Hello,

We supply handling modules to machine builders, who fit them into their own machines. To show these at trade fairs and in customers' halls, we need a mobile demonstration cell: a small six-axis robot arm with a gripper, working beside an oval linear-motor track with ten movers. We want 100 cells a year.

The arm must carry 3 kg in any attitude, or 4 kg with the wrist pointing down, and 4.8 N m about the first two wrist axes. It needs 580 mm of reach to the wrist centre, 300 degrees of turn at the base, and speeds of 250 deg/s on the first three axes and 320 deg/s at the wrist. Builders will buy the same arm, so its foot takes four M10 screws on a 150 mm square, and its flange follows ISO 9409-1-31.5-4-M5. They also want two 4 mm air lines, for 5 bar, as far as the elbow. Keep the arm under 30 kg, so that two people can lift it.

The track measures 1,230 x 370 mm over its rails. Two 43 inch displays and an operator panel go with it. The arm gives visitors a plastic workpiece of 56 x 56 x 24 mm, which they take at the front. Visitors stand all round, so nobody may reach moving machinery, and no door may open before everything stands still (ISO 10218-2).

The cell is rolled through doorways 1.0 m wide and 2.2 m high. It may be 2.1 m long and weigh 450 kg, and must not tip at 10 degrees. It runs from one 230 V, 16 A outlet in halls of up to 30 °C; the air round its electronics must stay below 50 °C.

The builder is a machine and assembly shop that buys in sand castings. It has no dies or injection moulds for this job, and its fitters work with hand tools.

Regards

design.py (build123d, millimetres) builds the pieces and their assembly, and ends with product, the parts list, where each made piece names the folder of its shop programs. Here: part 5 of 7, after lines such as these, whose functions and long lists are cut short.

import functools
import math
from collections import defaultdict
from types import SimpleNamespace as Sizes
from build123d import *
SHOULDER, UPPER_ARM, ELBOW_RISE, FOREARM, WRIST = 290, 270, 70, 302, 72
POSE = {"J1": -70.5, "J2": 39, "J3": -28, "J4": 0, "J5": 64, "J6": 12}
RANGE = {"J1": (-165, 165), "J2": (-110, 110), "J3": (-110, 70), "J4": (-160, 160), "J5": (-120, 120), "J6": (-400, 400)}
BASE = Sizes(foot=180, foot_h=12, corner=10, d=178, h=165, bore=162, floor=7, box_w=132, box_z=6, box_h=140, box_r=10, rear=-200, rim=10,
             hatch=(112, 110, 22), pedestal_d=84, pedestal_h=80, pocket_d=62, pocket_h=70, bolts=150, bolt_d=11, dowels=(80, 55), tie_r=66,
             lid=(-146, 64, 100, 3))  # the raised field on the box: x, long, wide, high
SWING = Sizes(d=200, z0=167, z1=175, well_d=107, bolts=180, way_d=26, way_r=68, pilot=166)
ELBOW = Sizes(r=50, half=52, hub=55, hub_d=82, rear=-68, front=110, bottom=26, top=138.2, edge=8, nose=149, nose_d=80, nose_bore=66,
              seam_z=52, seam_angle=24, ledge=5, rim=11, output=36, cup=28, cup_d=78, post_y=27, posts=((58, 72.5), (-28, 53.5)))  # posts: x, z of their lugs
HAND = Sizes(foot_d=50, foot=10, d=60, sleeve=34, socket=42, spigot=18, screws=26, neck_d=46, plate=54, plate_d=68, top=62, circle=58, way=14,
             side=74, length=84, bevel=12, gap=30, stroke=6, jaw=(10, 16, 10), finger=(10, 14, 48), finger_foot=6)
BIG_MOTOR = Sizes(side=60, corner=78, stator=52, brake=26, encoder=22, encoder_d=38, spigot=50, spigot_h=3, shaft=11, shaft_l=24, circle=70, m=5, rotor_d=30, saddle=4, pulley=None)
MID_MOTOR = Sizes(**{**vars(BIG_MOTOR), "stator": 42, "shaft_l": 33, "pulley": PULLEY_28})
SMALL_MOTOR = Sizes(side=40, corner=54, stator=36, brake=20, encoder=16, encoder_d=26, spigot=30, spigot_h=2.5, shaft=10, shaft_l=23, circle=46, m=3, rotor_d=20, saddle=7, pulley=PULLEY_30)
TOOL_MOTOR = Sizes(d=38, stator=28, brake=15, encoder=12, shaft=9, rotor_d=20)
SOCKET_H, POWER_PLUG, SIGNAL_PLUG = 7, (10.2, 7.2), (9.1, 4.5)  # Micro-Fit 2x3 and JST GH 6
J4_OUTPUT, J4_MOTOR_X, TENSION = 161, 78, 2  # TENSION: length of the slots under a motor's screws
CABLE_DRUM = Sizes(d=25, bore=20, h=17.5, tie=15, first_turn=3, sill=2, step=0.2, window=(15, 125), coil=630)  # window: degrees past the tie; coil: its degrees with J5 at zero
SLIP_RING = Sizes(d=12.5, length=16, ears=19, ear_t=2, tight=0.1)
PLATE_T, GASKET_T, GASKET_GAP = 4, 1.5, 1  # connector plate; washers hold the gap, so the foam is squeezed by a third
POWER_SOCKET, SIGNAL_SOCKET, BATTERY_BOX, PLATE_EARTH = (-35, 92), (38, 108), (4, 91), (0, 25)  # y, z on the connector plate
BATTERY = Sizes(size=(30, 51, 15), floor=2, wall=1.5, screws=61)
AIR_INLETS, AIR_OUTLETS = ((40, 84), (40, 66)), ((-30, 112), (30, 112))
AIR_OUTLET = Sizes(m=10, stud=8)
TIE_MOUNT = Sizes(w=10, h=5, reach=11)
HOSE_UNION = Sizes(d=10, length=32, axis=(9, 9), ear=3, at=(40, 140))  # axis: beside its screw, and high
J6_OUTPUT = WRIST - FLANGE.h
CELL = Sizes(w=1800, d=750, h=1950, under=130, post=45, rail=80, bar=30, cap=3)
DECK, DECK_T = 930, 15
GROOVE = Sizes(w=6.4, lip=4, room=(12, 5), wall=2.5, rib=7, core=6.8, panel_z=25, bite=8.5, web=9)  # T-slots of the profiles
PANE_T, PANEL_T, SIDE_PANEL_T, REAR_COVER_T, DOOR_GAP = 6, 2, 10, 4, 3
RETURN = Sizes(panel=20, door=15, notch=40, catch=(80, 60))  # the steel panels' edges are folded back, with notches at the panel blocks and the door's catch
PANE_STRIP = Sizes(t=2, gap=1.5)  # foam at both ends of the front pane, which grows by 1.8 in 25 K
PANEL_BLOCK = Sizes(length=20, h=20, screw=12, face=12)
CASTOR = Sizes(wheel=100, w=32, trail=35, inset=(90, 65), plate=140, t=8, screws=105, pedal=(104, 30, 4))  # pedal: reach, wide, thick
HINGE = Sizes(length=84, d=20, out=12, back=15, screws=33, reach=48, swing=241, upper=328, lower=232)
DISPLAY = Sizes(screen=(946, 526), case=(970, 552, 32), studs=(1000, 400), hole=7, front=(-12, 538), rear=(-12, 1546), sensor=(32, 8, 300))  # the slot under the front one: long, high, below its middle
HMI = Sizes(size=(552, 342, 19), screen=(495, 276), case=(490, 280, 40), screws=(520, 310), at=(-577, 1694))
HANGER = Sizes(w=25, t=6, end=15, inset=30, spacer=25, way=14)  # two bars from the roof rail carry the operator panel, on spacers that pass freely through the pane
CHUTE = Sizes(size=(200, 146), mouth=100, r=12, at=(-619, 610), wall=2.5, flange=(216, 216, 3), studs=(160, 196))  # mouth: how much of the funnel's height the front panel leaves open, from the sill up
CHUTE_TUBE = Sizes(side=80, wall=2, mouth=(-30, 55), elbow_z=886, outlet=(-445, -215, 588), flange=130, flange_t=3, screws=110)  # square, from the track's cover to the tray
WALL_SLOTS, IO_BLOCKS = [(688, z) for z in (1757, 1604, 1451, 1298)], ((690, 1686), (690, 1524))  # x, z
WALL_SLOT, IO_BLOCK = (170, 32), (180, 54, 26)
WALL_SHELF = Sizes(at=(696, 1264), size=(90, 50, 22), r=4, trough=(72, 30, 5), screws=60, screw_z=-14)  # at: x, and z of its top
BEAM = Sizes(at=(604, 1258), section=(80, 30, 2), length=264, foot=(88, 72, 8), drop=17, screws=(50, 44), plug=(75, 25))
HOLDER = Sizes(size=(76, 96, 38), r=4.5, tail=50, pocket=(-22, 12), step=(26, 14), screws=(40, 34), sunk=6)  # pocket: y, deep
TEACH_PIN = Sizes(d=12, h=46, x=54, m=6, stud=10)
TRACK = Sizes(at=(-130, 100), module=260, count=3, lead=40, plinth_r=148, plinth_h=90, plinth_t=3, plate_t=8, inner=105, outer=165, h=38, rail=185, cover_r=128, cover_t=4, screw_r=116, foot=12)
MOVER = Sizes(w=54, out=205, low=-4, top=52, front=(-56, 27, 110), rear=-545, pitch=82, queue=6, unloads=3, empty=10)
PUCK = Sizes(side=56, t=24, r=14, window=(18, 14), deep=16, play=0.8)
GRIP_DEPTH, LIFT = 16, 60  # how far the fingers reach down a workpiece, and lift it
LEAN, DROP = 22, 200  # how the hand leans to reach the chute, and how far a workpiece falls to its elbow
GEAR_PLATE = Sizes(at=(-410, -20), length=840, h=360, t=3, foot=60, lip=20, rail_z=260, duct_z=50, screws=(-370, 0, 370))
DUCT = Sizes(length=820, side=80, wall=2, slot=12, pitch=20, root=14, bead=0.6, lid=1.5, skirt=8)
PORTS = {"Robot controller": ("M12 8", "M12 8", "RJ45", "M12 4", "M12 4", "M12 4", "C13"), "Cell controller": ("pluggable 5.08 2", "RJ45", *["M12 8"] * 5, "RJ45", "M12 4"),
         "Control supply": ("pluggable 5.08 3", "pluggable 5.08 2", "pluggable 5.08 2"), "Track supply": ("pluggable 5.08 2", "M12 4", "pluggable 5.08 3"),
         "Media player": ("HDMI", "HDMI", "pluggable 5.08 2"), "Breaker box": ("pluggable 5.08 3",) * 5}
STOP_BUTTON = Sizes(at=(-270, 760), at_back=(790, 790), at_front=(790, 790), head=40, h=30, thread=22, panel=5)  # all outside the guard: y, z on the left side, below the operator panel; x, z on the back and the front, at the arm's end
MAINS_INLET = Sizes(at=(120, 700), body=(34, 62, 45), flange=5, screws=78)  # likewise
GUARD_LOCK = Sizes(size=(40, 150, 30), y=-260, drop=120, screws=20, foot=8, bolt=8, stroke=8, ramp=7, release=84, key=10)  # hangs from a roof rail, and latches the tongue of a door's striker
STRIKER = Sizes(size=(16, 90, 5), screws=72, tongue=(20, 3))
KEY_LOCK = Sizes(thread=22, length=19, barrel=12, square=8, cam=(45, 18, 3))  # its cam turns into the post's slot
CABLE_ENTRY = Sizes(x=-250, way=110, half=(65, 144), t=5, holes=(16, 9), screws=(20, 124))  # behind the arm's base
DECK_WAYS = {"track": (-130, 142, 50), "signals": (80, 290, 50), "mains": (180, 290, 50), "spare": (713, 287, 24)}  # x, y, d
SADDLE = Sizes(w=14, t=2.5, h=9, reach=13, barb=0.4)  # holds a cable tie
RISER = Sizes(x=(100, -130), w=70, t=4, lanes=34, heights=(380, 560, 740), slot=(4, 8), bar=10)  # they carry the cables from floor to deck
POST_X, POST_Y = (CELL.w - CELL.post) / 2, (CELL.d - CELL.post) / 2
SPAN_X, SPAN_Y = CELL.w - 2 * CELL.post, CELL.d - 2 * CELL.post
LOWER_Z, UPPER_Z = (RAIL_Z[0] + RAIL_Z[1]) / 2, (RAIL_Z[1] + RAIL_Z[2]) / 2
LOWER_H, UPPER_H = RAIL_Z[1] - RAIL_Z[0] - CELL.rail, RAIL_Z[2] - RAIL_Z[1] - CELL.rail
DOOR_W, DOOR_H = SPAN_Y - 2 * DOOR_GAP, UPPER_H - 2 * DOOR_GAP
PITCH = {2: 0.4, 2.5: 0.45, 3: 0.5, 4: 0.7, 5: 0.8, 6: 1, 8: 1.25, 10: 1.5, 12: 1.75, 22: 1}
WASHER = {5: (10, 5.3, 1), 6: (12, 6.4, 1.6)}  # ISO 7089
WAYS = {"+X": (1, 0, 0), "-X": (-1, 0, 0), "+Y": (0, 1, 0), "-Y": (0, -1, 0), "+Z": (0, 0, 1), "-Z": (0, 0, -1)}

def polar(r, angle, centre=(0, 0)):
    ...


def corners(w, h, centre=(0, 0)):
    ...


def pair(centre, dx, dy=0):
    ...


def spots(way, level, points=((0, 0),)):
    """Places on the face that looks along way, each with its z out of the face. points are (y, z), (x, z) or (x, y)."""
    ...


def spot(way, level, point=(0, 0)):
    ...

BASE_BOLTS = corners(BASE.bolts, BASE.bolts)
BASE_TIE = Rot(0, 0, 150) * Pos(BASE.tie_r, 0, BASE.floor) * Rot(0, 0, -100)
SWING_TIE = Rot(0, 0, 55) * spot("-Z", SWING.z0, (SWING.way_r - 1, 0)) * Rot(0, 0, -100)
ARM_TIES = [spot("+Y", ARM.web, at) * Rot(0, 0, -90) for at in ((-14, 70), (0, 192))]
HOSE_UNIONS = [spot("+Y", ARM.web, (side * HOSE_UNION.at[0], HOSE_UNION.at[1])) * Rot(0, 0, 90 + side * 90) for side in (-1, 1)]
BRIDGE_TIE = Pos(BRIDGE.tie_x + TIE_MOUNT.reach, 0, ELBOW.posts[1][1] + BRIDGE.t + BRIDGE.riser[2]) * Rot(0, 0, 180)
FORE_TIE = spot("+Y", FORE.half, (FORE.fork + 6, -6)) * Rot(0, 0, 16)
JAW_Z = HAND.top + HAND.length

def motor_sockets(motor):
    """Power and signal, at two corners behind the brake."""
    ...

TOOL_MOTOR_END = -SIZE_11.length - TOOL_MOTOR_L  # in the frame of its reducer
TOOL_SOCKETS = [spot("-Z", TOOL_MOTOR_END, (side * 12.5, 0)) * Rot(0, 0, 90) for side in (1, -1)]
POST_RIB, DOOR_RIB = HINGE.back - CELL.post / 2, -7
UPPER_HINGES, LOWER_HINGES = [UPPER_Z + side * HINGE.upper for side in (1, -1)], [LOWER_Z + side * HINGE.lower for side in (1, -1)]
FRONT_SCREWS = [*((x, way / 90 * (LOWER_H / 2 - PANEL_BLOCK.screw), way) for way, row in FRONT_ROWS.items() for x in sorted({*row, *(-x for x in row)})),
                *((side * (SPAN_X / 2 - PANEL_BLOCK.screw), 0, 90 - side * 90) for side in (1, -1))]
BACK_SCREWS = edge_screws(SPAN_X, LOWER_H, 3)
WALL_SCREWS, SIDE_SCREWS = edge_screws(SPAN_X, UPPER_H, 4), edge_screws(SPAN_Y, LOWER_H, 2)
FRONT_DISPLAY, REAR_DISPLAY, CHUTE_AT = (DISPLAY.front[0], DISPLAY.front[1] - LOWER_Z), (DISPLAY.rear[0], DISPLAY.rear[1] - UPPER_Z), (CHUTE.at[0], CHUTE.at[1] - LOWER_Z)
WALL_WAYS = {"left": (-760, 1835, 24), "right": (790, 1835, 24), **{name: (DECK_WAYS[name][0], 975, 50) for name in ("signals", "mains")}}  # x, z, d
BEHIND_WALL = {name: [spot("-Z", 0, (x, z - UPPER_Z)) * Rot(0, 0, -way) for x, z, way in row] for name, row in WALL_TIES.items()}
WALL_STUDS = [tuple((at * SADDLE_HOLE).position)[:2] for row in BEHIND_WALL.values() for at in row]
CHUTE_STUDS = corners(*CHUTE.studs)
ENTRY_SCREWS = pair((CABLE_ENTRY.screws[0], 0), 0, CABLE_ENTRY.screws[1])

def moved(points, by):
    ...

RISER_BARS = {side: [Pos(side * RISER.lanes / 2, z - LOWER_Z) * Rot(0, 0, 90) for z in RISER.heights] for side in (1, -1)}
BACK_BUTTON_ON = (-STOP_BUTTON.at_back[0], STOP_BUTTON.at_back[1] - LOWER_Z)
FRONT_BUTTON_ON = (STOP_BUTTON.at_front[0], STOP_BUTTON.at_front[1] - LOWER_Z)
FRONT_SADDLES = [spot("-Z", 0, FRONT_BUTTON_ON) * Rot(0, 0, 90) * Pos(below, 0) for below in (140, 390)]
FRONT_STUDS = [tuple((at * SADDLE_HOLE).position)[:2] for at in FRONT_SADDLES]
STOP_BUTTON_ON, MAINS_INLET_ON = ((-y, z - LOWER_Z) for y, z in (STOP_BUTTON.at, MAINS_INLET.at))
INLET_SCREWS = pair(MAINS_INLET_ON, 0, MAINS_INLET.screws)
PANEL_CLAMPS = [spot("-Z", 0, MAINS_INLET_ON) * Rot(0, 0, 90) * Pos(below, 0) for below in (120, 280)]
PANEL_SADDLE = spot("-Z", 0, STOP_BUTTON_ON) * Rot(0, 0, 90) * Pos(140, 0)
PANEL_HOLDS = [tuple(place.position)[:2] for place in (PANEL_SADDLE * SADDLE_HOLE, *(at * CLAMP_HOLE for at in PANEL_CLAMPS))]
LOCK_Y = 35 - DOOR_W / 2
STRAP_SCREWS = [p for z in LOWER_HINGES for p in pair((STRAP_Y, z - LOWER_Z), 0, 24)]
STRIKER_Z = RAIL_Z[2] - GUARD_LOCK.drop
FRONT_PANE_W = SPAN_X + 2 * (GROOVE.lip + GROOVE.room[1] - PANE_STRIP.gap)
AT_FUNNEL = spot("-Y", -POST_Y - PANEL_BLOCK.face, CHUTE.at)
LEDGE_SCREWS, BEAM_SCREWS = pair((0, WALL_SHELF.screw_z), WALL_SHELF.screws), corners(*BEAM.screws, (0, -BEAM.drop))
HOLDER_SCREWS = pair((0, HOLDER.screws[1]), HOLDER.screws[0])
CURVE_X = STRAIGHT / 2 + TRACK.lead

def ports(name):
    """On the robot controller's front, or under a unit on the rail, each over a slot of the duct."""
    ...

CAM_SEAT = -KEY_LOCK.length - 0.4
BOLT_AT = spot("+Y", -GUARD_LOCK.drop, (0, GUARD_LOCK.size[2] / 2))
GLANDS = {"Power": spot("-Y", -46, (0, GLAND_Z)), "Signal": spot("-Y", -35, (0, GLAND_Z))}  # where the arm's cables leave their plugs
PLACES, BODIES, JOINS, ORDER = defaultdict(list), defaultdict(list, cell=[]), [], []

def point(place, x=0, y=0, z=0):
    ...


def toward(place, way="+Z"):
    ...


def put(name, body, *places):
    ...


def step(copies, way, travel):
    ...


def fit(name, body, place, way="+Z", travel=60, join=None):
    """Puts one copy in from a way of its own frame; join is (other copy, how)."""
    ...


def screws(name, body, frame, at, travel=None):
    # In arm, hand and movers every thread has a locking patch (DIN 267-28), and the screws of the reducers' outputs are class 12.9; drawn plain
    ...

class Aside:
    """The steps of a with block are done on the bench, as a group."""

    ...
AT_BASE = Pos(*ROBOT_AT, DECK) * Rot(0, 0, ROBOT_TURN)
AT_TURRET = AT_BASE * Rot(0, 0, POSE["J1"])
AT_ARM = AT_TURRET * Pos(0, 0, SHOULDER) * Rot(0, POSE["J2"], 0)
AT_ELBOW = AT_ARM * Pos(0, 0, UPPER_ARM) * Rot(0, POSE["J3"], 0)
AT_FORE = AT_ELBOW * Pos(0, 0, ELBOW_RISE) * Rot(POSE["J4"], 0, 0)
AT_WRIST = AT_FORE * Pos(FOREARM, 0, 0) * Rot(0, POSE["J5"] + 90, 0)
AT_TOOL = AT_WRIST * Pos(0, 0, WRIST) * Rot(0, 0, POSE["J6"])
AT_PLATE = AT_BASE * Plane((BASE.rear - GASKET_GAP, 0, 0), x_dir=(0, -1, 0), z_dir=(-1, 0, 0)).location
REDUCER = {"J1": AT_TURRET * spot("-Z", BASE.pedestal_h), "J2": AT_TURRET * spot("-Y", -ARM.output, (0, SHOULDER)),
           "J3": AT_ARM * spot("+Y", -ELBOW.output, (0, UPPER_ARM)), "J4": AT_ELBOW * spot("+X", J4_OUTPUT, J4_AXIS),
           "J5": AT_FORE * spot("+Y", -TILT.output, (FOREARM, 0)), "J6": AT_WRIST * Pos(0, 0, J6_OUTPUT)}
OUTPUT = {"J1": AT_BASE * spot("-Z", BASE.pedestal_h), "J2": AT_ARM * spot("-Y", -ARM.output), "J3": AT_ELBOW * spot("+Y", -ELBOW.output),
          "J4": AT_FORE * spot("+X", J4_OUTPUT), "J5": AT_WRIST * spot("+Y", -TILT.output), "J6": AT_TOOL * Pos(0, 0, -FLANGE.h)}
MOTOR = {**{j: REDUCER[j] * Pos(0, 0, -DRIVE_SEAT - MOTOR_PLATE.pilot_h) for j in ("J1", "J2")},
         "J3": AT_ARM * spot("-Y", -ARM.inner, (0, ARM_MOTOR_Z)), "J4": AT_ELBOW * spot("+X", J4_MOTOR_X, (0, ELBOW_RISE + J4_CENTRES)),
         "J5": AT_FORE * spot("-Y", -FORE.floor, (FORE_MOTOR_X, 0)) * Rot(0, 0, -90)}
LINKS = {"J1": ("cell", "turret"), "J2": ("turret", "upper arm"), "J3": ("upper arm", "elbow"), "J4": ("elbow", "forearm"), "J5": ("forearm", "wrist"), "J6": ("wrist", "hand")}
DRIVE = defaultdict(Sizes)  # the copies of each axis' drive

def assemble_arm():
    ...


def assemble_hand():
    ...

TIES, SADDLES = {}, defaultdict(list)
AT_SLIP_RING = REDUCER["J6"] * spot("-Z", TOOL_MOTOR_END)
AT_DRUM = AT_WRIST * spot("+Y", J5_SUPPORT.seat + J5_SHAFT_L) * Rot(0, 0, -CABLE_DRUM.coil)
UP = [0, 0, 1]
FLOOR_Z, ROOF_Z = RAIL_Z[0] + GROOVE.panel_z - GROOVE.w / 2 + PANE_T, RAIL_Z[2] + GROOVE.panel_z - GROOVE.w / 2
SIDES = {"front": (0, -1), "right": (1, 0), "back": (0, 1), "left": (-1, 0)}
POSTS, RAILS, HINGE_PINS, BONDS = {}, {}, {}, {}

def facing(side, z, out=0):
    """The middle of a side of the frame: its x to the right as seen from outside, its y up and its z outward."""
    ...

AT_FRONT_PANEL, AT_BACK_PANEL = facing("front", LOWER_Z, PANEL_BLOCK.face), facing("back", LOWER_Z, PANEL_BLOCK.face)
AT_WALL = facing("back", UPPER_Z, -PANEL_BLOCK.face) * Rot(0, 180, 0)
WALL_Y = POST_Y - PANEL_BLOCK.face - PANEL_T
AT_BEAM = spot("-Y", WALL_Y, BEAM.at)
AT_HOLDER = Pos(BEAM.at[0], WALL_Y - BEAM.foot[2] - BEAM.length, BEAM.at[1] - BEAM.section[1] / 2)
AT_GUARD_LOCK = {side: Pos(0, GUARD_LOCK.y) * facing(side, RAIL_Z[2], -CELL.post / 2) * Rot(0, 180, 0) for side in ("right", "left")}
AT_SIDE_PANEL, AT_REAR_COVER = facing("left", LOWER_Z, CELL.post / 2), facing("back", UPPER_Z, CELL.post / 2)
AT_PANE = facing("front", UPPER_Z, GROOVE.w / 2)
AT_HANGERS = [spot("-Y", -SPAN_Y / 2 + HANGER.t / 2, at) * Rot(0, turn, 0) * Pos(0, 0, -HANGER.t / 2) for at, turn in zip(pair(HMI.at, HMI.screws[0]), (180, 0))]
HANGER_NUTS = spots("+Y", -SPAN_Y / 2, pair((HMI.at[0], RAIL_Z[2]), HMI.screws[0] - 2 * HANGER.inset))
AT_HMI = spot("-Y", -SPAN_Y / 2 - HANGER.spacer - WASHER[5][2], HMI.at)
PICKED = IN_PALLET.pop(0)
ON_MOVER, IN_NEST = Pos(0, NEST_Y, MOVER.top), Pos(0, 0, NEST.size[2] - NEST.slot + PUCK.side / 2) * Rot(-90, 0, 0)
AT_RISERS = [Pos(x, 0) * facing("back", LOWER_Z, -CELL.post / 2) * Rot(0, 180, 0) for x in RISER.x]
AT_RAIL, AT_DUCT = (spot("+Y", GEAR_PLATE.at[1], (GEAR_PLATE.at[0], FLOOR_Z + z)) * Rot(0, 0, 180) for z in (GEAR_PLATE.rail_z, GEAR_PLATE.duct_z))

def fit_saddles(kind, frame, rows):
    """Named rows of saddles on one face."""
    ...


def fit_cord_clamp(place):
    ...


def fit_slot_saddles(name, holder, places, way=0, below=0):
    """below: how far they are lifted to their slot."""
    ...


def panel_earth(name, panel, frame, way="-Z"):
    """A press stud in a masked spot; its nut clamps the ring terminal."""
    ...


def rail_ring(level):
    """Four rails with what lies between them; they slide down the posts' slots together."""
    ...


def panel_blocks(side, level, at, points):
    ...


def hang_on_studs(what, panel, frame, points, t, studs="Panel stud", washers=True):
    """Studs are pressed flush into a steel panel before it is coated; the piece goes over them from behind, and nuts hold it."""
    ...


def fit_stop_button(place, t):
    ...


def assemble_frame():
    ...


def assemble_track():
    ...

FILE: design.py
def assemble_enclosure():
    with Aside("front pane"):
        pane = fit("Front pane", "cell", AT_PANE)
        for way in ("+X", "-X"):
            fit("Pane strip", "cell", AT_PANE * Pos(WAYS[way][0] * (FRONT_PANE_W + PANE_STRIP.t) / 2, 0), way, 10, (pane, "glue"))
    step(["@front pane"], UP, UPPER_H + 100)
    rail_ring(2)
    for copies in (put("Panel hanger", "cell", *AT_HANGERS), put("Screw M6x14", "cell", *(at * Pos(0, 0, HANGER.t) for at in HANGER_NUTS))):
        ORDER.append({"put": copies, "path": [[0, 20, 0], [0, 0, -CELL.rail]]})
    with Aside("operator panel"):
        fit("Operator panel", "cell", AT_HMI)
        screws("Washer M5", "cell", AT_HMI, spots("-Z", 0, corners(*HMI.screws)), 10)
        screws("Spacer M5x25", "cell", AT_HMI, spots("-Z", -WASHER[5][2], corners(*HMI.screws)))
    step(["@operator panel"], toward(AT_HMI), 80)
    screws("Screw M5x16", "cell", Location(), spots("+Y", HANGER.t - SPAN_Y / 2, corners(*HMI.screws, HMI.at)))
    for k, (side, at) in enumerate(AT_GUARD_LOCK.items(), 1):
        fit_slot_saddles(f"roof_{side}", RAILS[side, 2], [Pos(0, y - GUARD_LOCK.y) * at for y in (150, -80)], below=CELL.rail)
        heads = [at * place for place in spots("+Z", GUARD_LOCK.foot, pair((0, 0), GUARD_LOCK.screws))]
        for copies in (put("Guard lock", "cell", at) + put("Guard bolt", f"{side} bolt", at), put("Screw M6x16", "cell", *heads)):
            ORDER.append({"put": copies, "path": [toward(at, (0, 0, 42)), [0, 0, -CELL.rail]]})
    for (i, j), copy in POSTS.items():
        fit("Post cap", "cell", Pos(i * POST_X, j * POST_Y, CELL.h - CELL.cap), join=(copy, "press"))
    with Aside("back panel"):
        panel_earth("back panel", fit("Back panel", "cell", AT_BACK_PANEL), AT_BACK_PANEL)
        fit_stop_button(AT_BACK_PANEL * Pos(*BACK_BUTTON_ON), PANEL_T)
    with Aside("front panel"):
        panel = fit("Front panel", "cell", AT_FRONT_PANEL)
        panel_earth("front panel", panel, AT_FRONT_PANEL)
        fit_stop_button(AT_FRONT_PANEL * Pos(*FRONT_BUTTON_ON), PANEL_T)
        for at in spots("-Z", PANEL_T, FRONT_STUDS):
            fit("Panel stud", "cell", AT_FRONT_PANEL * at, "-Z", 14, (panel, "press"))
        fit_saddles("Stud saddle", AT_FRONT_PANEL, {"front": FRONT_SADDLES})
        hang_on_studs(put("Display", "cell", AT_FRONT_PANEL * Pos(*FRONT_DISPLAY)), panel, AT_FRONT_PANEL, corners(*DISPLAY.studs, FRONT_DISPLAY), 2)
        hang_on_studs(put("Delivery tray", "cell", AT_FUNNEL), panel, AT_FRONT_PANEL, moved(CHUTE_STUDS, CHUTE_AT), CHUTE.flange[2], washers=False)
    with Aside("holder"):
        foot = fit("Beam foot", "cell", AT_BEAM)
        fit("Holder beam", "cell", AT_BEAM * Pos(0, 0, BEAM.foot[2]), join=(foot, "weld"))
        fit("Beam plug", "cell", AT_HOLDER * spot("-Y", HOLDER.tail, (0, BEAM.section[2] + BEAM.plug[1] / 2)))
        holder = fit("Sample holder", "cell", AT_HOLDER, "-Z")
        screws("Screw M5x45", "cell", AT_HOLDER, spots("-Z", HOLDER.sunk - HOLDER.size[2], HOLDER_SCREWS), 55)
        fit("Teach pin", "cell", AT_HOLDER * Pos(TEACH_PIN.x, HOLDER.pocket[0], HOLDER.step[1] - HOLDER.size[2]))
        fit("Workpiece", "cell", AT_HOLDER * Pos(0, HOLDER.pocket[0], PUCK.side / 2 - HOLDER.pocket[1]) * Rot(90, 0, 0), "+Y", join=(holder, "rests"))
    with Aside("rear wall"):
        wall = fit("Rear wall", "cell", AT_WALL)
        studs = put("Wall stud", "cell", *(AT_WALL * spot("-Z", PANEL_T, p) for p in WALL_STUDS))
        JOINS.extend([copy, wall, "press"] for copy in step(studs, toward(AT_WALL), 14))  # their flush heads lie under the powder coat
        fit_saddles("Stud saddle", AT_WALL, BEHIND_WALL)
        panel_earth("rear wall", wall, AT_WALL, "+Z")
        hang_on_studs(put("Rear display", "cell", AT_WALL * Pos(*REAR_DISPLAY)), wall, AT_WALL, corners(*DISPLAY.studs, REAR_DISPLAY), 2, "Wall stud")
        for x, z, d in WALL_WAYS.values():
            fit(f"Grommet {d}", "cell", AT_WALL * Pos(x, z - UPPER_Z, PANEL_T), join=(wall, "snap"))
        for x, z in WALL_SLOTS:
            fit("Slot grommet", "cell", AT_WALL * Pos(x, z - UPPER_Z, -3), "-Z", join=(wall, "snap"))
        for x, z in IO_BLOCKS:
            fit("IO block", "cell", AT_WALL * Pos(x, z - UPPER_Z, PANEL_T))
            screws("Button screw M5x12", "cell", AT_WALL, spots("-Z", 0, pair((x, z - UPPER_Z), IO_BLOCK[0] - 20)))
        fit("Wall shelf", "cell", Pos(WALL_SHELF.at[0], WALL_Y, WALL_SHELF.at[1]), "-Y")
        screws("Button screw M5x12", "cell", Location(), spots("+Y", WALL_Y + PANEL_T, moved(LEDGE_SCREWS, WALL_SHELF.at)))
        step(["@holder"], [0, -1, 0], 30)
        screws("Button screw M5x10", "cell", AT_BEAM, spots("-Z", -PANEL_T, BEAM_SCREWS))
    with Aside("side panel"):
        fit("Side panel", "cell", AT_SIDE_PANEL)
        fit_stop_button(AT_SIDE_PANEL * Pos(*STOP_BUTTON_ON), STOP_BUTTON.panel)
        fit("Mains inlet", "cell", AT_SIDE_PANEL * Pos(*MAINS_INLET_ON, SIDE_PANEL_T))
        screws("Button screw M5x20", "cell", AT_SIDE_PANEL, spots("+Z", SIDE_PANEL_T + MAINS_INLET.flange, INLET_SCREWS))
        screws("Nut M5", "cell", AT_SIDE_PANEL, spots("-Z", 0, INLET_SCREWS), 12)
        nuts = [fit_cord_clamp(AT_SIDE_PANEL * at) for at in PANEL_CLAMPS]
        screws("Button screw M5x20", "cell", AT_SIDE_PANEL, spots("+Z", SIDE_PANEL_T, PANEL_HOLDS))
        screws("Nut M5", "cell", Location(), nuts, 12)
        fit_saddles("Stud saddle", AT_SIDE_PANEL, {"side": [PANEL_SADDLE]})
    fit("Cabinet catch", "cell", Pos(POST_X, -SPAN_Y / 2, LOWER_Z + RETURN.catch[0]), "+Y", 12, (POSTS[1, -1], "clamp"))  # its foot spreads in the slot
    inward = Pos(0, 0, -PANEL_BLOCK.face)
    for what, side, level, at, blocks, points, screw, t in (
            (["@front panel"], "front", 0, AT_FRONT_PANEL, inward, FRONT_SCREWS, "Button screw M5x10", PANEL_T),
            (["@rear wall"], "back", 1, AT_WALL, inward, WALL_SCREWS, "Button screw M5x10", PANEL_T),
            (["@side panel"], "left", 0, AT_SIDE_PANEL, Pos(0, 0, -CELL.post / 2) * Rot(0, 180, 0), SIDE_SCREWS, "Button screw M5x20", SIDE_PANEL_T)):
        step(what, [*SIDES[side], 0], 150) if level else panel_blocks(side, level, at * blocks, points)
        panel_blocks(side, level, at * blocks, points) if level else step(what, [*SIDES[side], 0], 150)
        screws(screw, "cell", at, spots("+Z", t, [p[:2] for p in points]), 70)
    panel_blocks("back", 0, AT_BACK_PANEL * inward, BACK_SCREWS)


def close_back():
    """The cell is wired from behind, before these go on."""
    fit("Duct lid", "cell", AT_DUCT * Pos(0, 0, DUCT.side), travel=15, join=("Wiring duct-1", "snap"))
    step(["@back panel"], [0, 1, 0], 40)
    screws("Button screw M5x10", "cell", AT_BACK_PANEL, spots("+Z", PANEL_T, [p[:2] for p in BACK_SCREWS]))
    fit("Rear cover", "cell", AT_REAR_COVER)
    screws("Button screw M5x12", "cell", AT_REAR_COVER, spots("+Z", REAR_COVER_T, [p[:2] for p in WALL_SCREWS]))


def hang_door(body, side, heights):
    """Fits the hinges to a door that lies on the bench, and gives their places."""
    i = SIDES[side][0]
    places = [Plane((i * (CELL.w / 2 + HINGE.out), CELL.d / 2 - HINGE.back, z), x_dir=(i, 0, 0), z_dir=(0, 0, i)).location for z in heights]
    HINGE_PINS[body] = places[0]
    for at in places:
        step(put("Hinge block", "cell", at) + put("Hinge strap", body, at), toward(at, "+X"), 20)
        screws("Button screw M5x12", body, at, spots("+X", 5 - HINGE.out, pair((7 - HINGE.reach, 0), 0, 24)))
    return places


def assemble_doors():
    hinges = {}
    for side in ("right", "left"):
        body, i = f"{side} door", SIDES[side][0]
        at = Plane((i * (CELL.w - CELL.bar) / 2, 0, UPPER_Z), x_dir=(i, 0, 0), z_dir=(0, 0, i)).location  # x outward, y to the hinges
        with Aside(body):
            fit("Door pane", body, at * (spot("+X", GROOVE.w / 2) if i > 0 else spot("-X", GROOVE.w / 2 - PANE_T)))
            for k in (1, -1):
                fit("Door bar", body, at * Plane((0, 0, k * (DOOR_H - CELL.bar) / 2), x_dir=(0, 0, -k), z_dir=(0, 1, 0)).location, "-X")
            for name, k in (("Hinge stile", 1), ("Handle stile", -1)):
                place = at * Pos(0, k * (DOOR_W - CELL.bar) / 2) * Rot(0, 0, -90 * k)
                fit(name, body, place, "-X")
                screws("Screw M8x30", body, place, spots("-X", -GROOVE.wall / 2, pair((0, 0), 0, DOOR_H - CELL.bar)), 50)
            handle = place * spot("-Y", -CELL.bar / 2, (DOOR_RIB, 0))
            fit("Door handle", body, handle)
            screws("Button screw M5x12", body, handle, spots("+Z", 5, pair((0, 0), 0, 44)))
            striker = place * spot("+Y", CELL.bar / 2, (DOOR_RIB, i * (STRIKER_Z - UPPER_Z)))
            fit("Door striker", body, striker)
            screws("Button screw M5x12", body, striker, spots("+Z", STRIKER.size[2], pair((0, 0), 0, STRIKER.screws)))
            hinges[body] = hang_door(body, side, UPPER_HINGES)
    with Aside(body := "cabinet door"):
        at = facing("right", LOWER_Z, CELL.post / 2 - PANEL_T)
        fit("Cabinet door", body, at)
        lock = at * Pos(LOCK_Y, 0, PANEL_T) * Rot(0, 0, 180)
        step(put("Lock housing", body, lock) + put("Lock barrel", "cabinet lock", lock), toward(lock), 30)
        fit("Button nut", body, lock * spot("-Z", -PANEL_T), travel=30)
        hinges[body] = hang_door(body, "right", LOWER_HINGES)
        screws("Nut M5", body, at, spots("-Z", 0, STRAP_SCREWS), 14)
    for body, places in hinges.items():
        step([f"@{body}"], toward(places[0], "+X"), 60)
        for bolt in BODIES.get(body.replace("door", "bolt"), ()):
            ORDER[-1]["aside"] = {bolt: [0, 0, GUARD_LOCK.stroke]}  # the tongue lifts it
        screws("Screw M5x20", "cell", Location(), [at * place for at in places for place in spots("+X", 0, pair((0, 0), 0, 2 * HINGE.screws))], 30)
    cam = lock * Pos(0, 0, CAM_SEAT)
    ORDER.append({"put": put("Lock cam", "cabinet lock", cam), "path": [toward(cam, (0, 0, -2.8)), toward(cam, (-20, 0, 0)), toward(cam, (0, 0, -60))]})
    screws("Button screw M5x10", "cabinet lock", cam, spots("-Z", -KEY_LOCK.cam[2]), 60)


assemble_arm()
assemble_frame()
assemble_track()
step(["@arm"], UP, CELL.h - DECK + 30)
for place in spots("+Z", BASE.foot_h, BASE_BOLTS):
    screws("Screw M10x25", "cell", AT_BASE, [place])
for name in GLANDS:
    fit(f"{name} plug", "cell", PLACES[f"{name} socket"][0], travel=30, join=(f"{name} socket-1", "clamp"))  # by a lever or ring, which isn't drawn
for over in (Location(), Pos(0, 0, CABLE_ENTRY.t) * Rot(0, 180, 0)):
    at = AT_BASE * Pos(CABLE_ENTRY.x, 0) * over
    ORDER.append({"put": put("Entry half", "cell", at), "path": [toward(at, (12, 0, 0)), toward(at, (0, -150, 0))]})
    screws("Button screw M5x12", "cell", Location(), spots("+Z", DECK + CABLE_ENTRY.t, [point(at, *p)[:2] for p in ENTRY_SCREWS]))
assemble_hand()
assemble_enclosure()
assemble_doors()
close_back()

# ---------------------------------------------------------------- Axes and drives
AXES = {"J1": (AT_BASE * Pos(0, 0, BASE.pedestal_h), "+Z"), "J2": (AT_ARM, "+Y"), "J3": (AT_ELBOW, "+Y"), "J4": (AT_FORE * Pos(J4_OUTPUT, 0, 0), "+X"), "J5": (AT_WRIST, "+Y"), "J6": (OUTPUT["J6"], "+Z")}
RATIO = {"J1": 120, "J2": -120, "J3": -100, "J4": -50, "J5": -80, "J6": -50}  # wave generator to joint; J1's case turns on its output
RATING = {"J1": (80, 210, 250), "J2": (80, 210, 250), "J3": (31, 70, 250), "J4": (7, 23, 320), "J5": (5.4, 19, 320), "J6": (3.4, 8.3, 420)}  # N m rated and peak, degrees a second
JOINTS, COUPLES, STOPS = [], [], []
for name, (frame, way) in AXES.items():
    drive, axis, (on, moves) = DRIVE[name], toward(frame, way), LINKS[name]
    carrier, belted = moves if name == "J1" else on, hasattr(drive, "belt")
    JOINTS.append({"name": name, "type": "hinge", "on": on, "moves": moves, "at": point(frame), "axis": axis, "range": [end - POSE[name] for end in RANGE[name]]})
    JOINTS.append({"name": f"{name} rotor", "type": "hinge", "on": carrier, "moves": f"{name} rotor", "at": point(MOTOR.get(name, REDUCER[name])), "axis": axis})
    COUPLES.append({"follows": f"{name} input" if belted else f"{name} rotor", "drive": name, "ratio": RATIO[name], "between": [drive.generator, drive.flexspline], "unit": True})
    if belted:
        JOINTS.append({"name": f"{name} input", "type": "hinge", "on": carrier, "moves": f"{name} input", "at": point(REDUCER[name]), "axis": axis})
        COUPLES.append({"follows": f"{name} rotor", "drive": f"{name} input", "between": [drive.driver, drive.driven], "belt": drive.belt})
for k, (name, way) in enumerate((("left jaw", "-Y"), ("right jaw", "+Y")), 1):
    JOINTS.append({"name": name, "type": "slide", "on": "hand", "moves": name, "at": point(AT_TOOL, z=JAW_Z), "axis": toward(AT_TOOL, way), "range": [0, HAND.stroke]})
    STOPS += [{"joint": name, "at": end, "between": [f"Gripper jaw-{k}", "Gripper body-1"]} for end in (0, HAND.stroke)]
DRIVES = [{"joint": name, "by": [DRIVE[name].stator, DRIVE[name].rotor], "rated": rated, "peak": peak, "speed": speed, "brake": True} for name, (rated, peak, speed) in RATING.items()]
DRIVES += [{"joint": name, "by": ["Gripper body-1", f"Gripper jaw-{k}"], "rated": 70, "peak": 70, "speed": 30} for k, name in enumerate(("left jaw", "right jaw"), 1)]


def threads(shape):
    """A bought piece's threads, from its hole table."""
    return [{"male": h.kind == "stud", "d": h.d, "pitch": PITCH[h.d], "from": point(place), "to": point(place, z=-h.depth)} for h in shape.holes if h.kind in ("tap", "stud") for place in h.at]


def made(folder, material, finish):
    return {"folder": folder, "material": material, "finish": finish}


def bought(name, material, finish, grams, shape=None, **more):
    return {"bought": name, "material": material, "finish": finish, "grams": grams, **({"threads": threads(shape)} if shape else {}), **more}


ARM_PAINT, ARM_PLASTIC, STEEL, ALLOY = "#c3c5e4 paint", "#c3c5e4 plastic", "alloy steel 42CrMo4", "aluminium 6061-T6"
SERVO = "AC servo motor {} mm, 200 V {} W, {} N m, 6000 rpm, with 24 V brake and absolute encoder"
STRAIN_WAVE = "strain wave reducer {}, with sealed crossed-roller bearing"
J6_UNIT = "hollow-shaft AC servo actuator 30 W with brake, absolute encoder and strain wave reducer size 11, 50:1"
GRIPPER = "servo motor parallel gripper 24 V 0.5 A, 140 N, 6 mm a jaw"
TRACK_UNIT = "linear servo motor track 48 V with guides and ten magnet movers, 30 N (100 N peak), 4 m/s"
SOLENOID_LOCK = "solenoid guard lock 24 V 7 W, spring to lock, 1000 N, with slam latch, auxiliary release by triangular key and two-channel safety switch"
CAM_LOCK = "quarter-turn key lock M22 with detents"
# Every door is locked while the cell runs; an open one swings by hand
for k, (side, at) in enumerate(AT_GUARD_LOCK.items(), 1):
    name, unit = f"{side} bolt", [f"Guard lock-{k}", f"Guard bolt-{k}"]
    JOINTS.append({"name": name, "type": "slide", "on": "cell", "moves": name, "at": point(at * BOLT_AT), "axis": UP, "range": [0, GUARD_LOCK.stroke]})
    STOPS += [{"joint": name, "at": end, "between": unit[::-1]} for end in (0, GUARD_LOCK.stroke)]
    DRIVES.append({"joint": name, "by": unit, "rated": 10, "peak": 10, "speed": 100})
JOINTS.append({"name": "cabinet lock", "type": "hinge", "on": "cabinet door", "moves": "cabinet lock", "at": point(PLACES["Lock barrel"][0]), "axis": toward(PLACES["Lock barrel"][0]),
               "range": [0, 90], "holds_by": ["Lock housing-1", "Lock barrel-1"]})
UNLOCKED = {"right door": {"right bolt": GUARD_LOCK.stroke}, "left door": {"left bolt": GUARD_LOCK.stroke}, "cabinet door": {"cabinet lock": 90}}
for name, place in HINGE_PINS.items():
    JOINTS.insert(-1, {"name": name, "type": "hinge", "on": "cell", "moves": name, "at": point(place), "axis": toward(place), "range": [0, HINGE.swing], "holds_by": "hand", "after": UNLOCKED[name]})
for k, (stem, wheel) in enumerate(zip(PLACES["Castor stem"], PLACES["Castor wheel"]), 1):
    JOINTS += [{"name": f"castor {k}", "type": "hinge", "on": "cell", "moves": f"castor {k}", "at": point(stem, z=CELL.under - CASTOR.t - 10), "axis": UP, "holds_by": [f"Castor stem-{k}", f"Castor fork-{k}"]},
               {"name": f"wheel {k}", "type": "hinge", "on": f"castor {k}", "moves": f"wheel {k}", "at": point(wheel), "axis": toward(wheel), "holds_by": [f"Castor fork-{k}", f"Castor wheel-{k}"]}]
EMPTY = f"mover {MOVER.empty}"
for k, place in enumerate(PLACES["Mover"], 1):
    name, x = f"mover {k}", round(place.position.X - TRACK.at[0], 3)
    motor = 1 + min(range(2 * TRACK.count), key=lambda m: math.dist(point(PLACES["Straight motor"][m] * ON_MOVER), point(place * ON_MOVER)))
    if name == EMPTY:
        joint = {"type": "turn-slide", "at": point(place, z=TRACK.h / 2), "about": UP, "range": {"slide": [0, 2 * CURVE_X], "turn": [-90, 90]}, "after": {f"{name}.turn": 90}}
        DRIVES.append({"joint": f"{name}.turn", "by": ["Curved motor-2", f"Mover-{k}"], "rated": 4.7, "peak": 16, "speed": 720})
    else:
        joint = {"type": "slide", "at": point(place, 0, -TRACK.rail, TRACK.h / 2), "range": [-CURVE_X - x, CURVE_X - x]}
    JOINTS.append({"name": name, "on": "cell", "moves": name, "axis": [1, 0, 0], **joint})
    DRIVES.append({"joint": name + ".slide" * (name == EMPTY), "by": [f"Straight motor-{motor}", f"Mover-{k}"], "rated": 30, "peak": 100, "speed": 4000})


def row(first, count, x):
    return {f"mover {first + k}": x for k in range(count)}


def transfer(a, b, turn, lean):
    """A workpiece's way from a to b: up, by a turn about an upright axis, and down."""
    return Sizes(start=a, turn=turn, lean=lean, rise=round(b.Z - a.Z, 3), pivot=(a + b) / 2 + Vector(UP).cross(b - a) / (2 * math.tan(math.radians(turn / 2))))


STATION = (PLACES["Mover"][MOVER.unloads - 1] * ON_MOVER * IN_NEST).position
LOAD, UNLOAD = transfer(PICKED.position, STATION, -180, 0), transfer(STATION, Vector(*CHUTE_TUBE.mouth, STATION.Z), -20, LEAN)
for name, on, way, low in (("workpiece", "cell", LOAD, 0), ("give-away", f"mover {MOVER.unloads}", UNLOAD, -DROP)):
    JOINTS.append({"name": name, "type": "turn-slide", "on": on, "moves": name, "at": point(Pos(way.pivot)), "axis": UP, "loose": True,
                   "range": {"slide": [low, LIFT], "turn": [way.turn, 0]}, "after": {f"{name}.slide": LIFT, f"{name}.turn": way.turn if low else 0}})


def reach(middle, lean=0):
    """The axes' values that put the fingers over a standing workpiece, from above or leaning away from the arm."""
    wrist = AT_BASE.inverse() * middle * Pos(0, 0, PUCK.side / 2 - GRIP_DEPTH) * Rot(0, lean, 0) * spot("-Z", HAND.finger[2] + JAW_Z + WRIST)
    x, y, z = wrist.position - (0, 0, SHOULDER)
    span, fore = math.hypot(x, y, z), math.hypot(FOREARM, ELBOW_RISE)
    corner = lambda a, b, c: math.degrees(math.acos((a * a + b * b - c * c) / (2 * a * b)))
    j1 = math.degrees(math.atan2(y, x))
    j2 = math.degrees(math.acos(z / span)) - corner(UPPER_ARM, span, fore)
    j3 = 90 + math.degrees(math.atan2(ELBOW_RISE, FOREARM)) - corner(UPPER_ARM, fore, span)
    a, b, c = (Rot(0, -j2 - j3, 0) * Rot(0, 0, -j1) * wrist).orientation
    return {name: round(value - POSE[name], 3) for name, value in zip(POSE, (j1, j2, j3, a % 360 - 180, 90 - b, c % 360 - 180))}


def move(seconds, values, steady=False):
    return {"move": values, "seconds": round(seconds, 3), "steady": steady}


def handle(name, way, steps, falls=0):
    """The arm grips a workpiece, takes it along its way, and lets go."""
    pose = lambda lift, turn: reach(Pos(way.pivot) * Rot(0, 0, turn) * Pos(way.start - way.pivot) * Pos(0, 0, lift), way.lean)
    jaws = lambda x: move(0.15, {"left jaw": x, "right jaw": x})
    marks = [*((LIFT * k / 5, 0) for k in range(1, 6)), *((LIFT, way.turn * k / steps) for k in range(1, steps + 1)), *((LIFT + (way.rise - LIFT) * k / 5, way.turn) for k in range(1, 6))]
    return [move(0.6, pose(LIFT, 0)), move(0.2, pose(0, 0)), jaws((HAND.gap - PUCK.t) / 2),
            *(move(0.03, pose(lift, turn) | {f"{name}.slide": lift, f"{name}.turn": turn}, True) for lift, turn in marks),
            jaws(0), move(0.2, pose(LIFT, way.turn) | {f"{name}.slide": way.rise - falls})]


FRONT, QUEUE = (1, len(MOVER.front)), (len(MOVER.front) + 1, MOVER.queue)
SHOW = [move(0.3, row(*FRONT, -2 * MOVER.pitch) | row(*QUEUE, MOVER.pitch) | {f"{EMPTY}.turn": -90}, True),
        move(0.15, row(*FRONT, -3 * MOVER.pitch) | row(*QUEUE, 2 * MOVER.pitch) | {f"{EMPTY}.slide": MOVER.pitch}, True),
        move(0.15, {f"{EMPTY}.slide": 0}, True), move(0.5, row(*QUEUE, 0) | {f"{EMPTY}.turn": 90}, True),
        move(0.5, row(*FRONT, 0) | {f"{EMPTY}.slide": MOVER.front[0] - MOVER.pitch - TRACK.at[0] + CURVE_X}, True),
        *handle("give-away", UNLOAD, 20, DROP), *handle("workpiece", LOAD, 45),
        *(move(0.7, dict(zip(POSE, pose))) for pose in ((-25, -60, 35, 80, 5, -150), (22, -48, 32, -30, -85, 30), [0] * len(POSE)))]

# ---------------------------------------------------------------- Wiring
# Motors: 200 V from the controller's six amplifiers, through the power socket; 2 A (6 peak) on J1 and J2, 1.5 A on J3, 0.9 A on J4 and J5, 0.5 A on J6.
# Brakes: 24 V 0.3 A each from the controller's brake outputs, through the same socket; they close when the stop circuit opens.
# Encoders: each has a thin screened twisted pair to its own port of the encoder board, and loose wires for 5 V 70 mA and for 3.6 V from the battery when off.
# The board takes 24 V 0.2 A through the signal socket, and sends all six positions to the controller every 62.5 us.
# Earth: an AWG20 wire to each motor's frame (0.06 ohm to J6), and one each to studs on the base and the connector plate.
# Gripper: 24 V 0.5 A and two controller outputs, through the signal socket and the slip ring in the wrist.
# Three harnesses, plugged together in the base's box and under the left arm cover: the sockets' tails, the loop through J1 and J2, and the arm from J3 on.
ENCODER_NETS = ("+5V", "GND", "A{}", "B{}", "VBAT", "SCREEN")
LINK_NETS = ("+24V", "GND", "LINK_A", "LINK_B")
HAND_NETS = (("HAND_24V", "brown", 0.5), ("HAND_0V", "blue", 0.5), ("OPEN", "white", 0.02), ("CLOSE", "black", 0.02))
MOTOR_WIRES, ARM_WIRE = {1: (22, 2), 2: (22, 2), 3: (24, 1.5), 4: (26, 0.9), 5: (26, 0.9), 6: (26, 0.5)}, "AWG{} flex PTFE 600 V {}"  # gauge, amps
HAND_PLUG = HAND.sleeve + 2  # the gripper's lead is plugged outside the hand, and then pushed into its bore as far as here


def socket_end(copy, by, place, **more):
    return {"on": copy, "by": by, "at": point(place, z=SOCKET_H), "out": toward(place), "row": toward(place, "+X"), **more}


def lead_end(copy, place, by="lead"):
    return {"on": copy, "by": by, "at": point(place), "out": toward(place)}


def ring_end(name, out):
    copy, face = BONDS[name]
    return {"on": copy, "by": "ring M6" if name == "frame" else "ring M5", "at": point(face), "out": WAYS[out] if isinstance(out, str) else out, "row": toward(face)}


def sleeved(*via):
    return {"via": list(via), "cover": "braid"}


def tie(copy, place, x, z):
    return {"tie": copy, "at": point(place, x, 0, z), "along": toward(place, "+X")}


def path(frame, *points):
    return [point(frame, *p) for p in points]


def encoder_tie(joint, motor, bundle):
    place = MOTOR[joint] * spot("-Y", -motor.encoder_d / 2, (0, 5 - motor.stator - motor.brake - motor.encoder)) * Rot(0, 0, 90)
    return tie(DRIVE[joint].encoder, place, 0, motor.saddle + bundle / 2)


def mount_tie(copy, place, bundle):
    return tie(copy, place, TIE_MOUNT.reach, TIE_MOUNT.h + bundle / 2)


def motor_wires(k, a, b):
    """Phases, earth and brake of axis k; a and b are (end, pins before them)."""
    size, amps = MOTOR_WIRES[k]
    cores = [(f"U{k}", size, "red", amps), (f"V{k}", size, "white", amps), (f"W{k}", size, "black", amps), ("PE", 20, "green-yellow", 0),
             (f"BRAKE{k}", 28, "yellow", 0.3), ("BRAKE_0V", 28, "blue", 0.3)]
    return [[net, *(f"{end}.{first + pin}" for end, first in (a, b)), ARM_WIRE.format(gauge, colour), load] for pin, (net, gauge, colour, load) in enumerate(cores, 1)]


def hand_wires(a, b):
    return [[net, *(f"{end}.{first + pin}" for end, first in (a, b)), ARM_WIRE.format(28, colour), amps] for pin, (net, colour, amps) in enumerate(HAND_NETS, 1)]


def add_encoder(harness, k, a, b):
    harness["wires"] += [[ENCODER_NETS[pin - 1], *(f"{end}.{first + pin}" for end, first in (a, b)), f"AWG28 flex PTFE {colour}", 0.07] for pin, colour in ((1, "red"), (2, "black"), (5, "violet"))]
    cores = [[ENCODER_NETS[pin - 1].format(k), str(a[1] + pin), str(b[1] + pin), colour, 0.02] for pin, colour in ((3, "orange"), (4, "blue"), (6, "grey"))]
    harness["cables"].append({"kind": "3x0.08 screened FEP robot cable, twisted pair and drain", "d": 2, "from": a[0], "to": b[0], "cores": cores})


def add_drive(harness, k, motor, power, signal, **more):
    """The plugs of axis k's motor, and their wires from those two ends."""
    drive = DRIVE[f"J{k}"]
    sockets = [MOTOR[f"J{k}"] * place for place in motor_sockets(motor)] if motor else [REDUCER["J6"] * place for place in TOOL_SOCKETS]
    harness["ends"][f"m{k}"] = socket_end(drive.brake if motor else drive.encoder, "Micro-Fit 2x3", sockets[0], **more)
    harness["ends"][f"e{k}"] = socket_end(drive.encoder, "JST GH 6", sockets[1], **more)
    harness["wires"] += motor_wires(k, power, (f"m{k}", 0))
    add_encoder(harness, k, signal, (f"e{k}", 0))


# Inline pairs: plug, body, and the face at which they meet, its z toward the hand
INLINE = {"axes 1-3": ("Micro-Fit 2x9", "cell", AT_BASE * spot("+X", -140, (0, 112))), "axes 4-6": ("Micro-Fit 2x11", "cell", AT_BASE * spot("+X", -140, (0, 94))),
          "wrist power": ("Micro-Fit 2x11", "upper arm", AT_ARM * spot("+Z", 142, (0, 76))), "wrist signals": ("Micro-Fit 2x9", "upper arm", AT_ARM * spot("+Z", 142, (0, 88)))}


def inline_ends(names, way, other, **more):
    return {name: {"by": plug, "body": body, "at": point(at), "out": toward(at, way), "row": toward(at, "+X"), "mates": f"{other}.{name}", **more}
            for name, (plug, body, at) in INLINE.items() if name.startswith(names)}


def union_ends(side, **more):
    """side: -1 toward the shoulder, 1 toward the elbow."""
    middles = [(place * Pos(HOSE_UNION.axis[0], 0, HOSE_UNION.axis[1])).position for place in HOSE_UNIONS]
    return {f"union {k}": lead_end(f"Hose union-{k}", AT_ARM * Pos(middle) * spot("+Z" if side > 0 else "-Z", side * HOSE_UNION.length / 2), "fitting") | more for k, middle in enumerate(middles, 1)}


def hoses(a, b):
    return [{"kind": "PU hose 4x2.5", "d": 4, "from": f"{a} {k}", "to": f"{b} {k}"} for k in (1, 2)]


def socket_harness():
    ends = {"power": lead_end("Power socket-1", AT_PLATE * spot("-Z", PLATE_T - 12, POWER_SOCKET)),
            "user": lead_end("Signal socket-1", AT_PLATE * spot("-Z", PLATE_T - 10, SIGNAL_SOCKET) * Pos(-4, 0)),
            "plate earth": ring_end("connector plate", toward(AT_PLATE, "-X")), **inline_ends("axes", "-Z", "Loop")}
    wires = [*hand_wires(("user", 0), ("axes 4-6", 18)), ["PE", "power.38", "plate earth.1", "1.5 mm2 flex green-yellow"]]
    for k in MOTOR_WIRES:
        wires += motor_wires(k, ("power", 6 * k - 6), ("axes 1-3" if k < 4 else "axes 4-6", 6 * ((k - 1) % 3)))
    runs = [["power", 80, "axes 1-3"], ["power", 75, "axes 4-6"], ["user", 75, "axes 4-6"], ["power", 130, *path(AT_BASE, (-172, 52, 60), (-180, 52, 32)), "plate earth"]]
    return {"name": "Sockets", "after": "Battery pack-1", "ends": ends, "runs": runs, "wires": wires}


def loop_harness():
    last = {"after": "Screw M2x6-2"}
    ends = {"board 1": {"board": "Encoder board-1", "ref": "J4"}, "board 2": {"board": "Encoder board-1", "ref": "J1"},
            **{f"in {k}": lead_end(f"Air union-{k}", AT_PLATE * spot("-Z", PLATE_T - 14, inlet), "fitting") for k, inlet in enumerate(AIR_INLETS, 1)},
            **inline_ends("axes", "+Z", "Sockets"), **inline_ends("wrist", "-Z", "Arm", fitted_in_place=True, **last), **union_ends(-1, **last)}
    holds = {"box": {"at": point(AT_BASE, -95, 0, 68), "along": toward(AT_BASE, (0.6, 0, -0.8))},
             "base": mount_tie(TIES["base"], AT_BASE * BASE_TIE, 13) | {"after": "J1 wiper ring-1"},
             "swing": mount_tie(TIES["swing"], AT_TURRET * SWING_TIE, 13),
             "neck": encoder_tie("J1", BIG_MOTOR, 14),
             "shoulder": encoder_tie("J2", BIG_MOTOR, 13) | {"after": "@J2 drive"},
             "arm low": mount_tie(TIES["arm"][0], AT_ARM * ARM_TIES[0], 11.4) | last}
    loop = [(*polar(SWING.way_r, a), z) for a, z in ((100, 19), (60, 19), (20, 20), (-20, 26), (-52, 55), (-62, 90), (-52, 125), (-30, 150))]
    runs = [["axes 1-3", 80, "box"], ["axes 4-6", 60, "box"], ["board 1", 48, "box"], ["board 2", 46, "box"], ["in 1", 110, "box"], ["in 2", 110, "box"],
            sleeved("box", 96, *path(AT_BASE, (-78, 5, 36), (-66, 22, 20)), "base"),
            sleeved("base", 410, *path(AT_BASE, *loop), "swing"),
            sleeved("swing", 108, *path(AT_TURRET, (0, 66, 171), (0, 52, 190), (0, 38, 213)), "neck"),
            ["neck", 65, "m1"], ["neck", 80, "e1"],
            sleeved("neck", 50, *path(AT_TURRET, (0, 38, 250)), "shoulder"),
            ["shoulder", 65, "m2"], ["shoulder", 80, "e2"],
            sleeved("shoulder", 155, *path(AT_ARM, (12, 90, -5), (-8, 84, 40)), "arm low"),
            ["arm low", 90, *path(AT_ARM, (-14, 60, 108)), "m3"], ["arm low", 90, *path(AT_ARM, (0, 62, 108)), "e3"],
            ["arm low", 60, "wrist power"], ["arm low", 60, "wrist signals"], ["arm low", 49, "union 1"], ["arm low", 69, "union 2"]]
    harness = {"name": "Loop", "after": "Button screw M3x6-1", "ends": ends, "holds": holds, "runs": runs, "wires": hand_wires(("axes 4-6", 18), ("wrist power", 18)), "cables": hoses("in", "union")}
    add_drive(harness, 1, BIG_MOTOR, ("axes 1-3", 0), ("board 1", 0))
    add_drive(harness, 2, BIG_MOTOR, ("axes 1-3", 6), ("board 1", 6), after="@J2 drive")
    add_drive(harness, 3, MID_MOTOR, ("axes 1-3", 12), ("board 2", 0), **last)
    for k in range(3):
        harness["wires"] += motor_wires(k + 4, ("axes 4-6", 6 * k), ("wrist power", 6 * k))
        add_encoder(harness, k + 4, ("board 2", 6 * k + 6), ("wrist signals", 6 * k))
    return harness


def j5_coil(r, bundle):
    """From the cheek's side up to the drum's tie. Over J5's range it opens and closes between radii of 24 and 16."""
    sweep, top = CABLE_DRUM.coil - POSE["J5"], CABLE_DRUM.tie
    return path(AT_DRUM, *((*polar(min(r, (CABLE_DRUM.d + bundle) / 2 + a / 22), a), top - (top - CABLE_DRUM.first_turn) * a / sweep) for a in range(sweep, 40, -45)))


def arm_harness():
    ends = {**inline_ends("wrist", "+Z", "Loop"), **union_ends(1), "ring": lead_end("Slip ring case-1", AT_SLIP_RING * spot("-Y", -SLIP_RING.d / 2, (0, 11)), "solder"),
            **{f"out {k}": lead_end(f"Air outlet-{k}", AT_ELBOW * spot("-X", ELBOW.front - AIR_OUTLET.stud, outlet), "fitting") | {"after": f"Air outlet-{k}"} for k, outlet in enumerate(AIR_OUTLETS, 1)}}
    holds = {"arm high": mount_tie(TIES["arm"][1], AT_ARM * ARM_TIES[1], 10.6),
             "bridge": mount_tie(TIES["bridge"], AT_ELBOW * BRIDGE_TIE, 10.6),
             "forearm": encoder_tie("J5", SMALL_MOTOR, 6.8),
             "cheek": mount_tie(TIES["forearm"], AT_FORE * FORE_TIE, 5),
             "drum": tie("Cable drum-1", AT_DRUM * spot("+X", CABLE_DRUM.d / 2, (0, CABLE_DRUM.tie)), 0, 2.5),
             "wrist": {"tie": DRIVE["J6"].encoder, "at": point(AT_WRIST, 0, TOOL_MOTOR.d / 2 + 2.6, J6_OUTPUT + TOOL_MOTOR_END + 3), "along": toward(AT_WRIST)}}
    runs = [["wrist power", 57, "arm high"], ["wrist signals", 60, "arm high"], ["union 1", 61, "arm high"], ["union 2", 61, "arm high"],
            sleeved("arm high", 228, *path(AT_ARM, (0, 78, 245), (0, 60, 268)), *path(AT_ELBOW, (-5, 25, 3), (-38, 8, 22), (-51, 1, 45), (-43, 0, 62)), "bridge"),
            ["bridge", 80, "m4"], ["bridge", 80, "e4"],
            *(["bridge", 160, *path(AT_ELBOW, (35, y * 1.25, 92), (75, y * 1.3, z - 6)), f"out {k}"] for k, (y, z) in enumerate(AIR_OUTLETS, 1)),
            sleeved("bridge", 240, *path(AT_FORE, (60, 0, 0), (110, 0, 0), (160, 0, 0), (177, 7, 0)), "forearm"),
            ["forearm", 50, "m5"], ["forearm", 60, "e5"], ["forearm", 85, *path(AT_FORE, (205, 52, 0)), "cheek"],
            sleeved("cheek", 268, *j5_coil(25, 5), "drum"),
            sleeved("drum", 80, *path(AT_DRUM, (8, -9, 10.5), (-1, -7, 1.5)), *path(AT_WRIST, (3, 33, 2), (1, 23, -8)), "wrist"),
            ["wrist", 41, "m6"], ["wrist", 70, "e6"], ["wrist", 26, "ring"]]
    harness = {"name": "Arm", "after": "Screw M2x6-2", "ends": ends, "holds": holds, "runs": runs, "wires": hand_wires(("wrist power", 18), ("ring", 0)), "cables": hoses("union", "out")}
    for k, motor in enumerate((SMALL_MOTOR, SMALL_MOTOR, None)):
        add_drive(harness, k + 4, motor, ("wrist power", 6 * k), ("wrist signals", 6 * k), fitted_in_place=k > 0)
    return harness


def hand_lead(name, after, end, way, *via, **plug):
    return {"name": name, "after": after, "runs": [["unit", *via, "plug"]],
            "ends": {"unit": end, "plug": {"by": "PicoBlade 4", "body": "hand", "at": point(AT_TOOL, z=HAND_PLUG), "out": toward(AT_TOOL, way), "row": toward(AT_TOOL, "+X"), **plug}},
            "wires": hand_wires(("unit", 0), ("plug", 0))}


def coil(z0, z1):
    """One turn of slack round the hand's axis."""
    return path(AT_TOOL, *((*polar(8, 90 * k), z0 + (z1 - z0) * k / 4) for k in range(5)))


HARNESSES = [
    socket_harness(), loop_harness(), arm_harness(),
    {"name": "Earth base", "after": BONDS["base"][0], "wires": [["PE", "stud.1", "socket.37", "1.5 mm2 flex green-yellow"]],
     "ends": {"stud": ring_end("base", toward(AT_BASE, (-0.8, 0.6, 0))), "socket": lead_end("Power socket-1", AT_PLATE * spot("-Z", PLATE_T - 12, POWER_SOCKET) * Pos(0, 18), "ferrule")},
     "runs": [["stud", 195, *path(AT_BASE, (-100, 15, 35), (-120, 45, 66)), "socket"]]},
    {"name": "Link", "after": "Battery pack-1",
     "ends": {"socket": lead_end("Signal socket-1", AT_PLATE * spot("-Z", PLATE_T - 10, SIGNAL_SOCKET) * Pos(4, 0)), "board": {"board": "Encoder board-1", "ref": "J2"}},
     "runs": [{"via": ["socket", 75, "board"], "cover": "twisted"}],
     "wires": [[net, f"socket.{k + 4}", f"board.{k}", f"AWG26 {colour}", 0.2] for k, (net, colour) in enumerate(zip(LINK_NETS, ("red", "black", "blue", "violet")), 1)]},
    {"name": "Battery", "after": "Battery pack-1",
     "ends": {"pack": lead_end("Battery pack-1", PLACES["Battery pack"][0] * Pos(0, 0, BATTERY.size[2])), "board": {"board": "Encoder board-1", "ref": "J3"}},
     "runs": [["pack", 74, "board"]], "wires": [["BAT", "pack.1", "board.1", "AWG26 red", 0.01], ["GND", "pack.2", "board.2", "AWG26 black", 0.01]]},
    hand_lead("Slip ring", "@adapter", lead_end("Slip ring rotor-1", AT_SLIP_RING * spot("-Z", 0)), "-Z", 180, point(AT_TOOL, z=-40), point(AT_TOOL, z=8), *coil(18, 26), fitted_in_place=True, mates="Gripper.plug"),
    hand_lead("Gripper", "Hand dowel-1", lead_end("Gripper body-1", AT_TOOL * spot("-Z", HAND.top - 2)), "+Z", 62, *coil(54, 46), mates="Slip ring.plug")]

# Mains: 230 V 10 A from the inlet's breaker switch to the breaker box, just inside the cabinet's door; from its breakers to the robot controller (4.5 A),
# the track supply (2.4 A), the control supply (0.7 A) and the displays (0.3 A each).
# Earth: floor, frame, deck and the three steel panels each have a wire and a stud; the doors carry nothing live, and are bonded by their hinges.
# 24 V 5 A: from the control supply to the media player, which gives both displays their video, and to the cell controller,
# which feeds operator panel, I/O blocks, camera, tag reader and queue sensors along with their data.
# 48 V 10 A and the track's bus: from the track supply and the cell controller to one motor, and on by seven links to all the others.
# The front stop button is in series with the back one: both channels run on to it, and return by two crimped joints (2 and 4) beside the back button.
# Stop buttons and guard locks open two channels each at the robot controller. It brakes arm and movers under power, then its contactors cut the amplifiers
# and the track supply's enable (stop category 1); only after that, at standstill, does it give the locks' solenoids their 24 V 0.3 A.
MAINS_CORES, DC_CORES = (("L", "brown", 1), ("N", "blue", 1), ("PE", "green-yellow", 0)), (("+", "red", 1), ("-", "black", 1))  # net, colour, share of the load
SAFETY_CORES = (("A1", "brown", 1), ("A2", "white", 1), ("B1", "blue", 1), ("B2", "black", 1))
LOCK_CORES = (*SAFETY_CORES, ("RELEASE+", "red", 6), ("RELEASE-", "grey", 6))
TRACK_CORES = (("+", "red 2.5 mm2", 1), ("-", "black 2.5 mm2", 1), ("TX+", "yellow", 0), ("TX-", "orange", 0), ("RX+", "white", 0), ("RX-", "blue", 0))


def plug_end(copy, place, plug, **more):
    return {**lead_end(copy, place, plug), "row": toward(place, "+X"), **more}


def port(name, k):
    return plug_end(f"{name}-1", PLACES[name][0] * ports(name)[k], PORTS[name][k], keyed="coding pins and labels", fitted_in_place=PORTS[name][k] not in ("C13", "HDMI"))  # field-wired plugs


def cable(kind, d, a, b, amps, cores=()):
    load = {"cores": [[net if net == "PE" else f"{a} {net}", str(k), str(k), colour, amps * share] for k, (net, colour, share) in enumerate(cores, 1)]} if cores else {"amps": amps}
    return {"kind": kind, "d": d, "from": a, "to": b, **load}


def ties(**bundles):
    """Holds on the rows of saddles, by the width of the bundle on each; they are numbered along their row."""
    return {f"{name} {k}": tie(*saddle, 0, SADDLE.h + d / 2) for name, row in bundles.items() for k, (saddle, d) in enumerate(zip(SADDLES[name], row, strict=True), 1)}


def riser_ties(side, d, riser=1):
    """On a riser's front (-1) or back (1)."""
    return {f"riser {k}": tie(f"Cable riser-{riser}", AT_RISERS[riser - 1] * place, 0, RISER.t / 2 - side * (RISER.t + d) / 2) for k, place in enumerate(RISER_BARS[side], 1)}


def into_duct(name, k, way=1):
    """From a port on the rail, down through its slot, and round to that way along x."""
    x, y, z = point(PLACES[name][0] * ports(name)[k])
    z = FLOOR_Z + GEAR_PLATE.duct_z
    return [[x, y, z + DUCT.side / 2], [x + way * 14, y, z], [x + way * 50, y, z - 16]]


DUCT_ENDS = path(AT_DUCT, *((side * DUCT.length / 2, -16, DUCT.side / 2) for side in (1, -1)))  # left, right


def ducted(end, length, name, k, *via):
    """A run from a port on the rail, which leaves the duct at its right end; those of the last unit are hardly in it."""
    inside = [at for at in into_duct(name, k) if at[0] < DUCT_ENDS[1][0] - DUCT.pitch]
    return {"via": [end, length, *inside, DUCT_ENDS[1], *via], **({} if name == "Cell controller" else {"in": "Wiring duct-1"})}


def earth_wires(name, ends, runs, **more):
    """The ends come in pairs, one pair a wire."""
    pins = [f"{end}.1" for end in ends]
    return {"name": f"Earth {name}", "ends": ends, "runs": runs, "wires": [["PE", a, b, "2.5 mm2 green-yellow"] for a, b in zip(pins[::2], pins[1::2])], **more}


def behind_wall(name):
    """Up through the deck, and through the foot of the rear wall."""
    x, y, d = DECK_WAYS[name]
    return [[x, y, DECK - 80], [x, y + 6, DECK], point(AT_WALL, x, WALL_WAYS[name][1] - UPPER_Z), point(AT_WALL, x, WALL_WAYS[name][1] + 40 - UPPER_Z, -17)]


def under_roof(side, dx, dz):
    """From behind the rear wall, aslant through its head."""
    x, z, d = WALL_WAYS[side]
    return path(AT_WALL * Pos(x, z - UPPER_Z), (dx, dz, -24), (0, 0, 0))
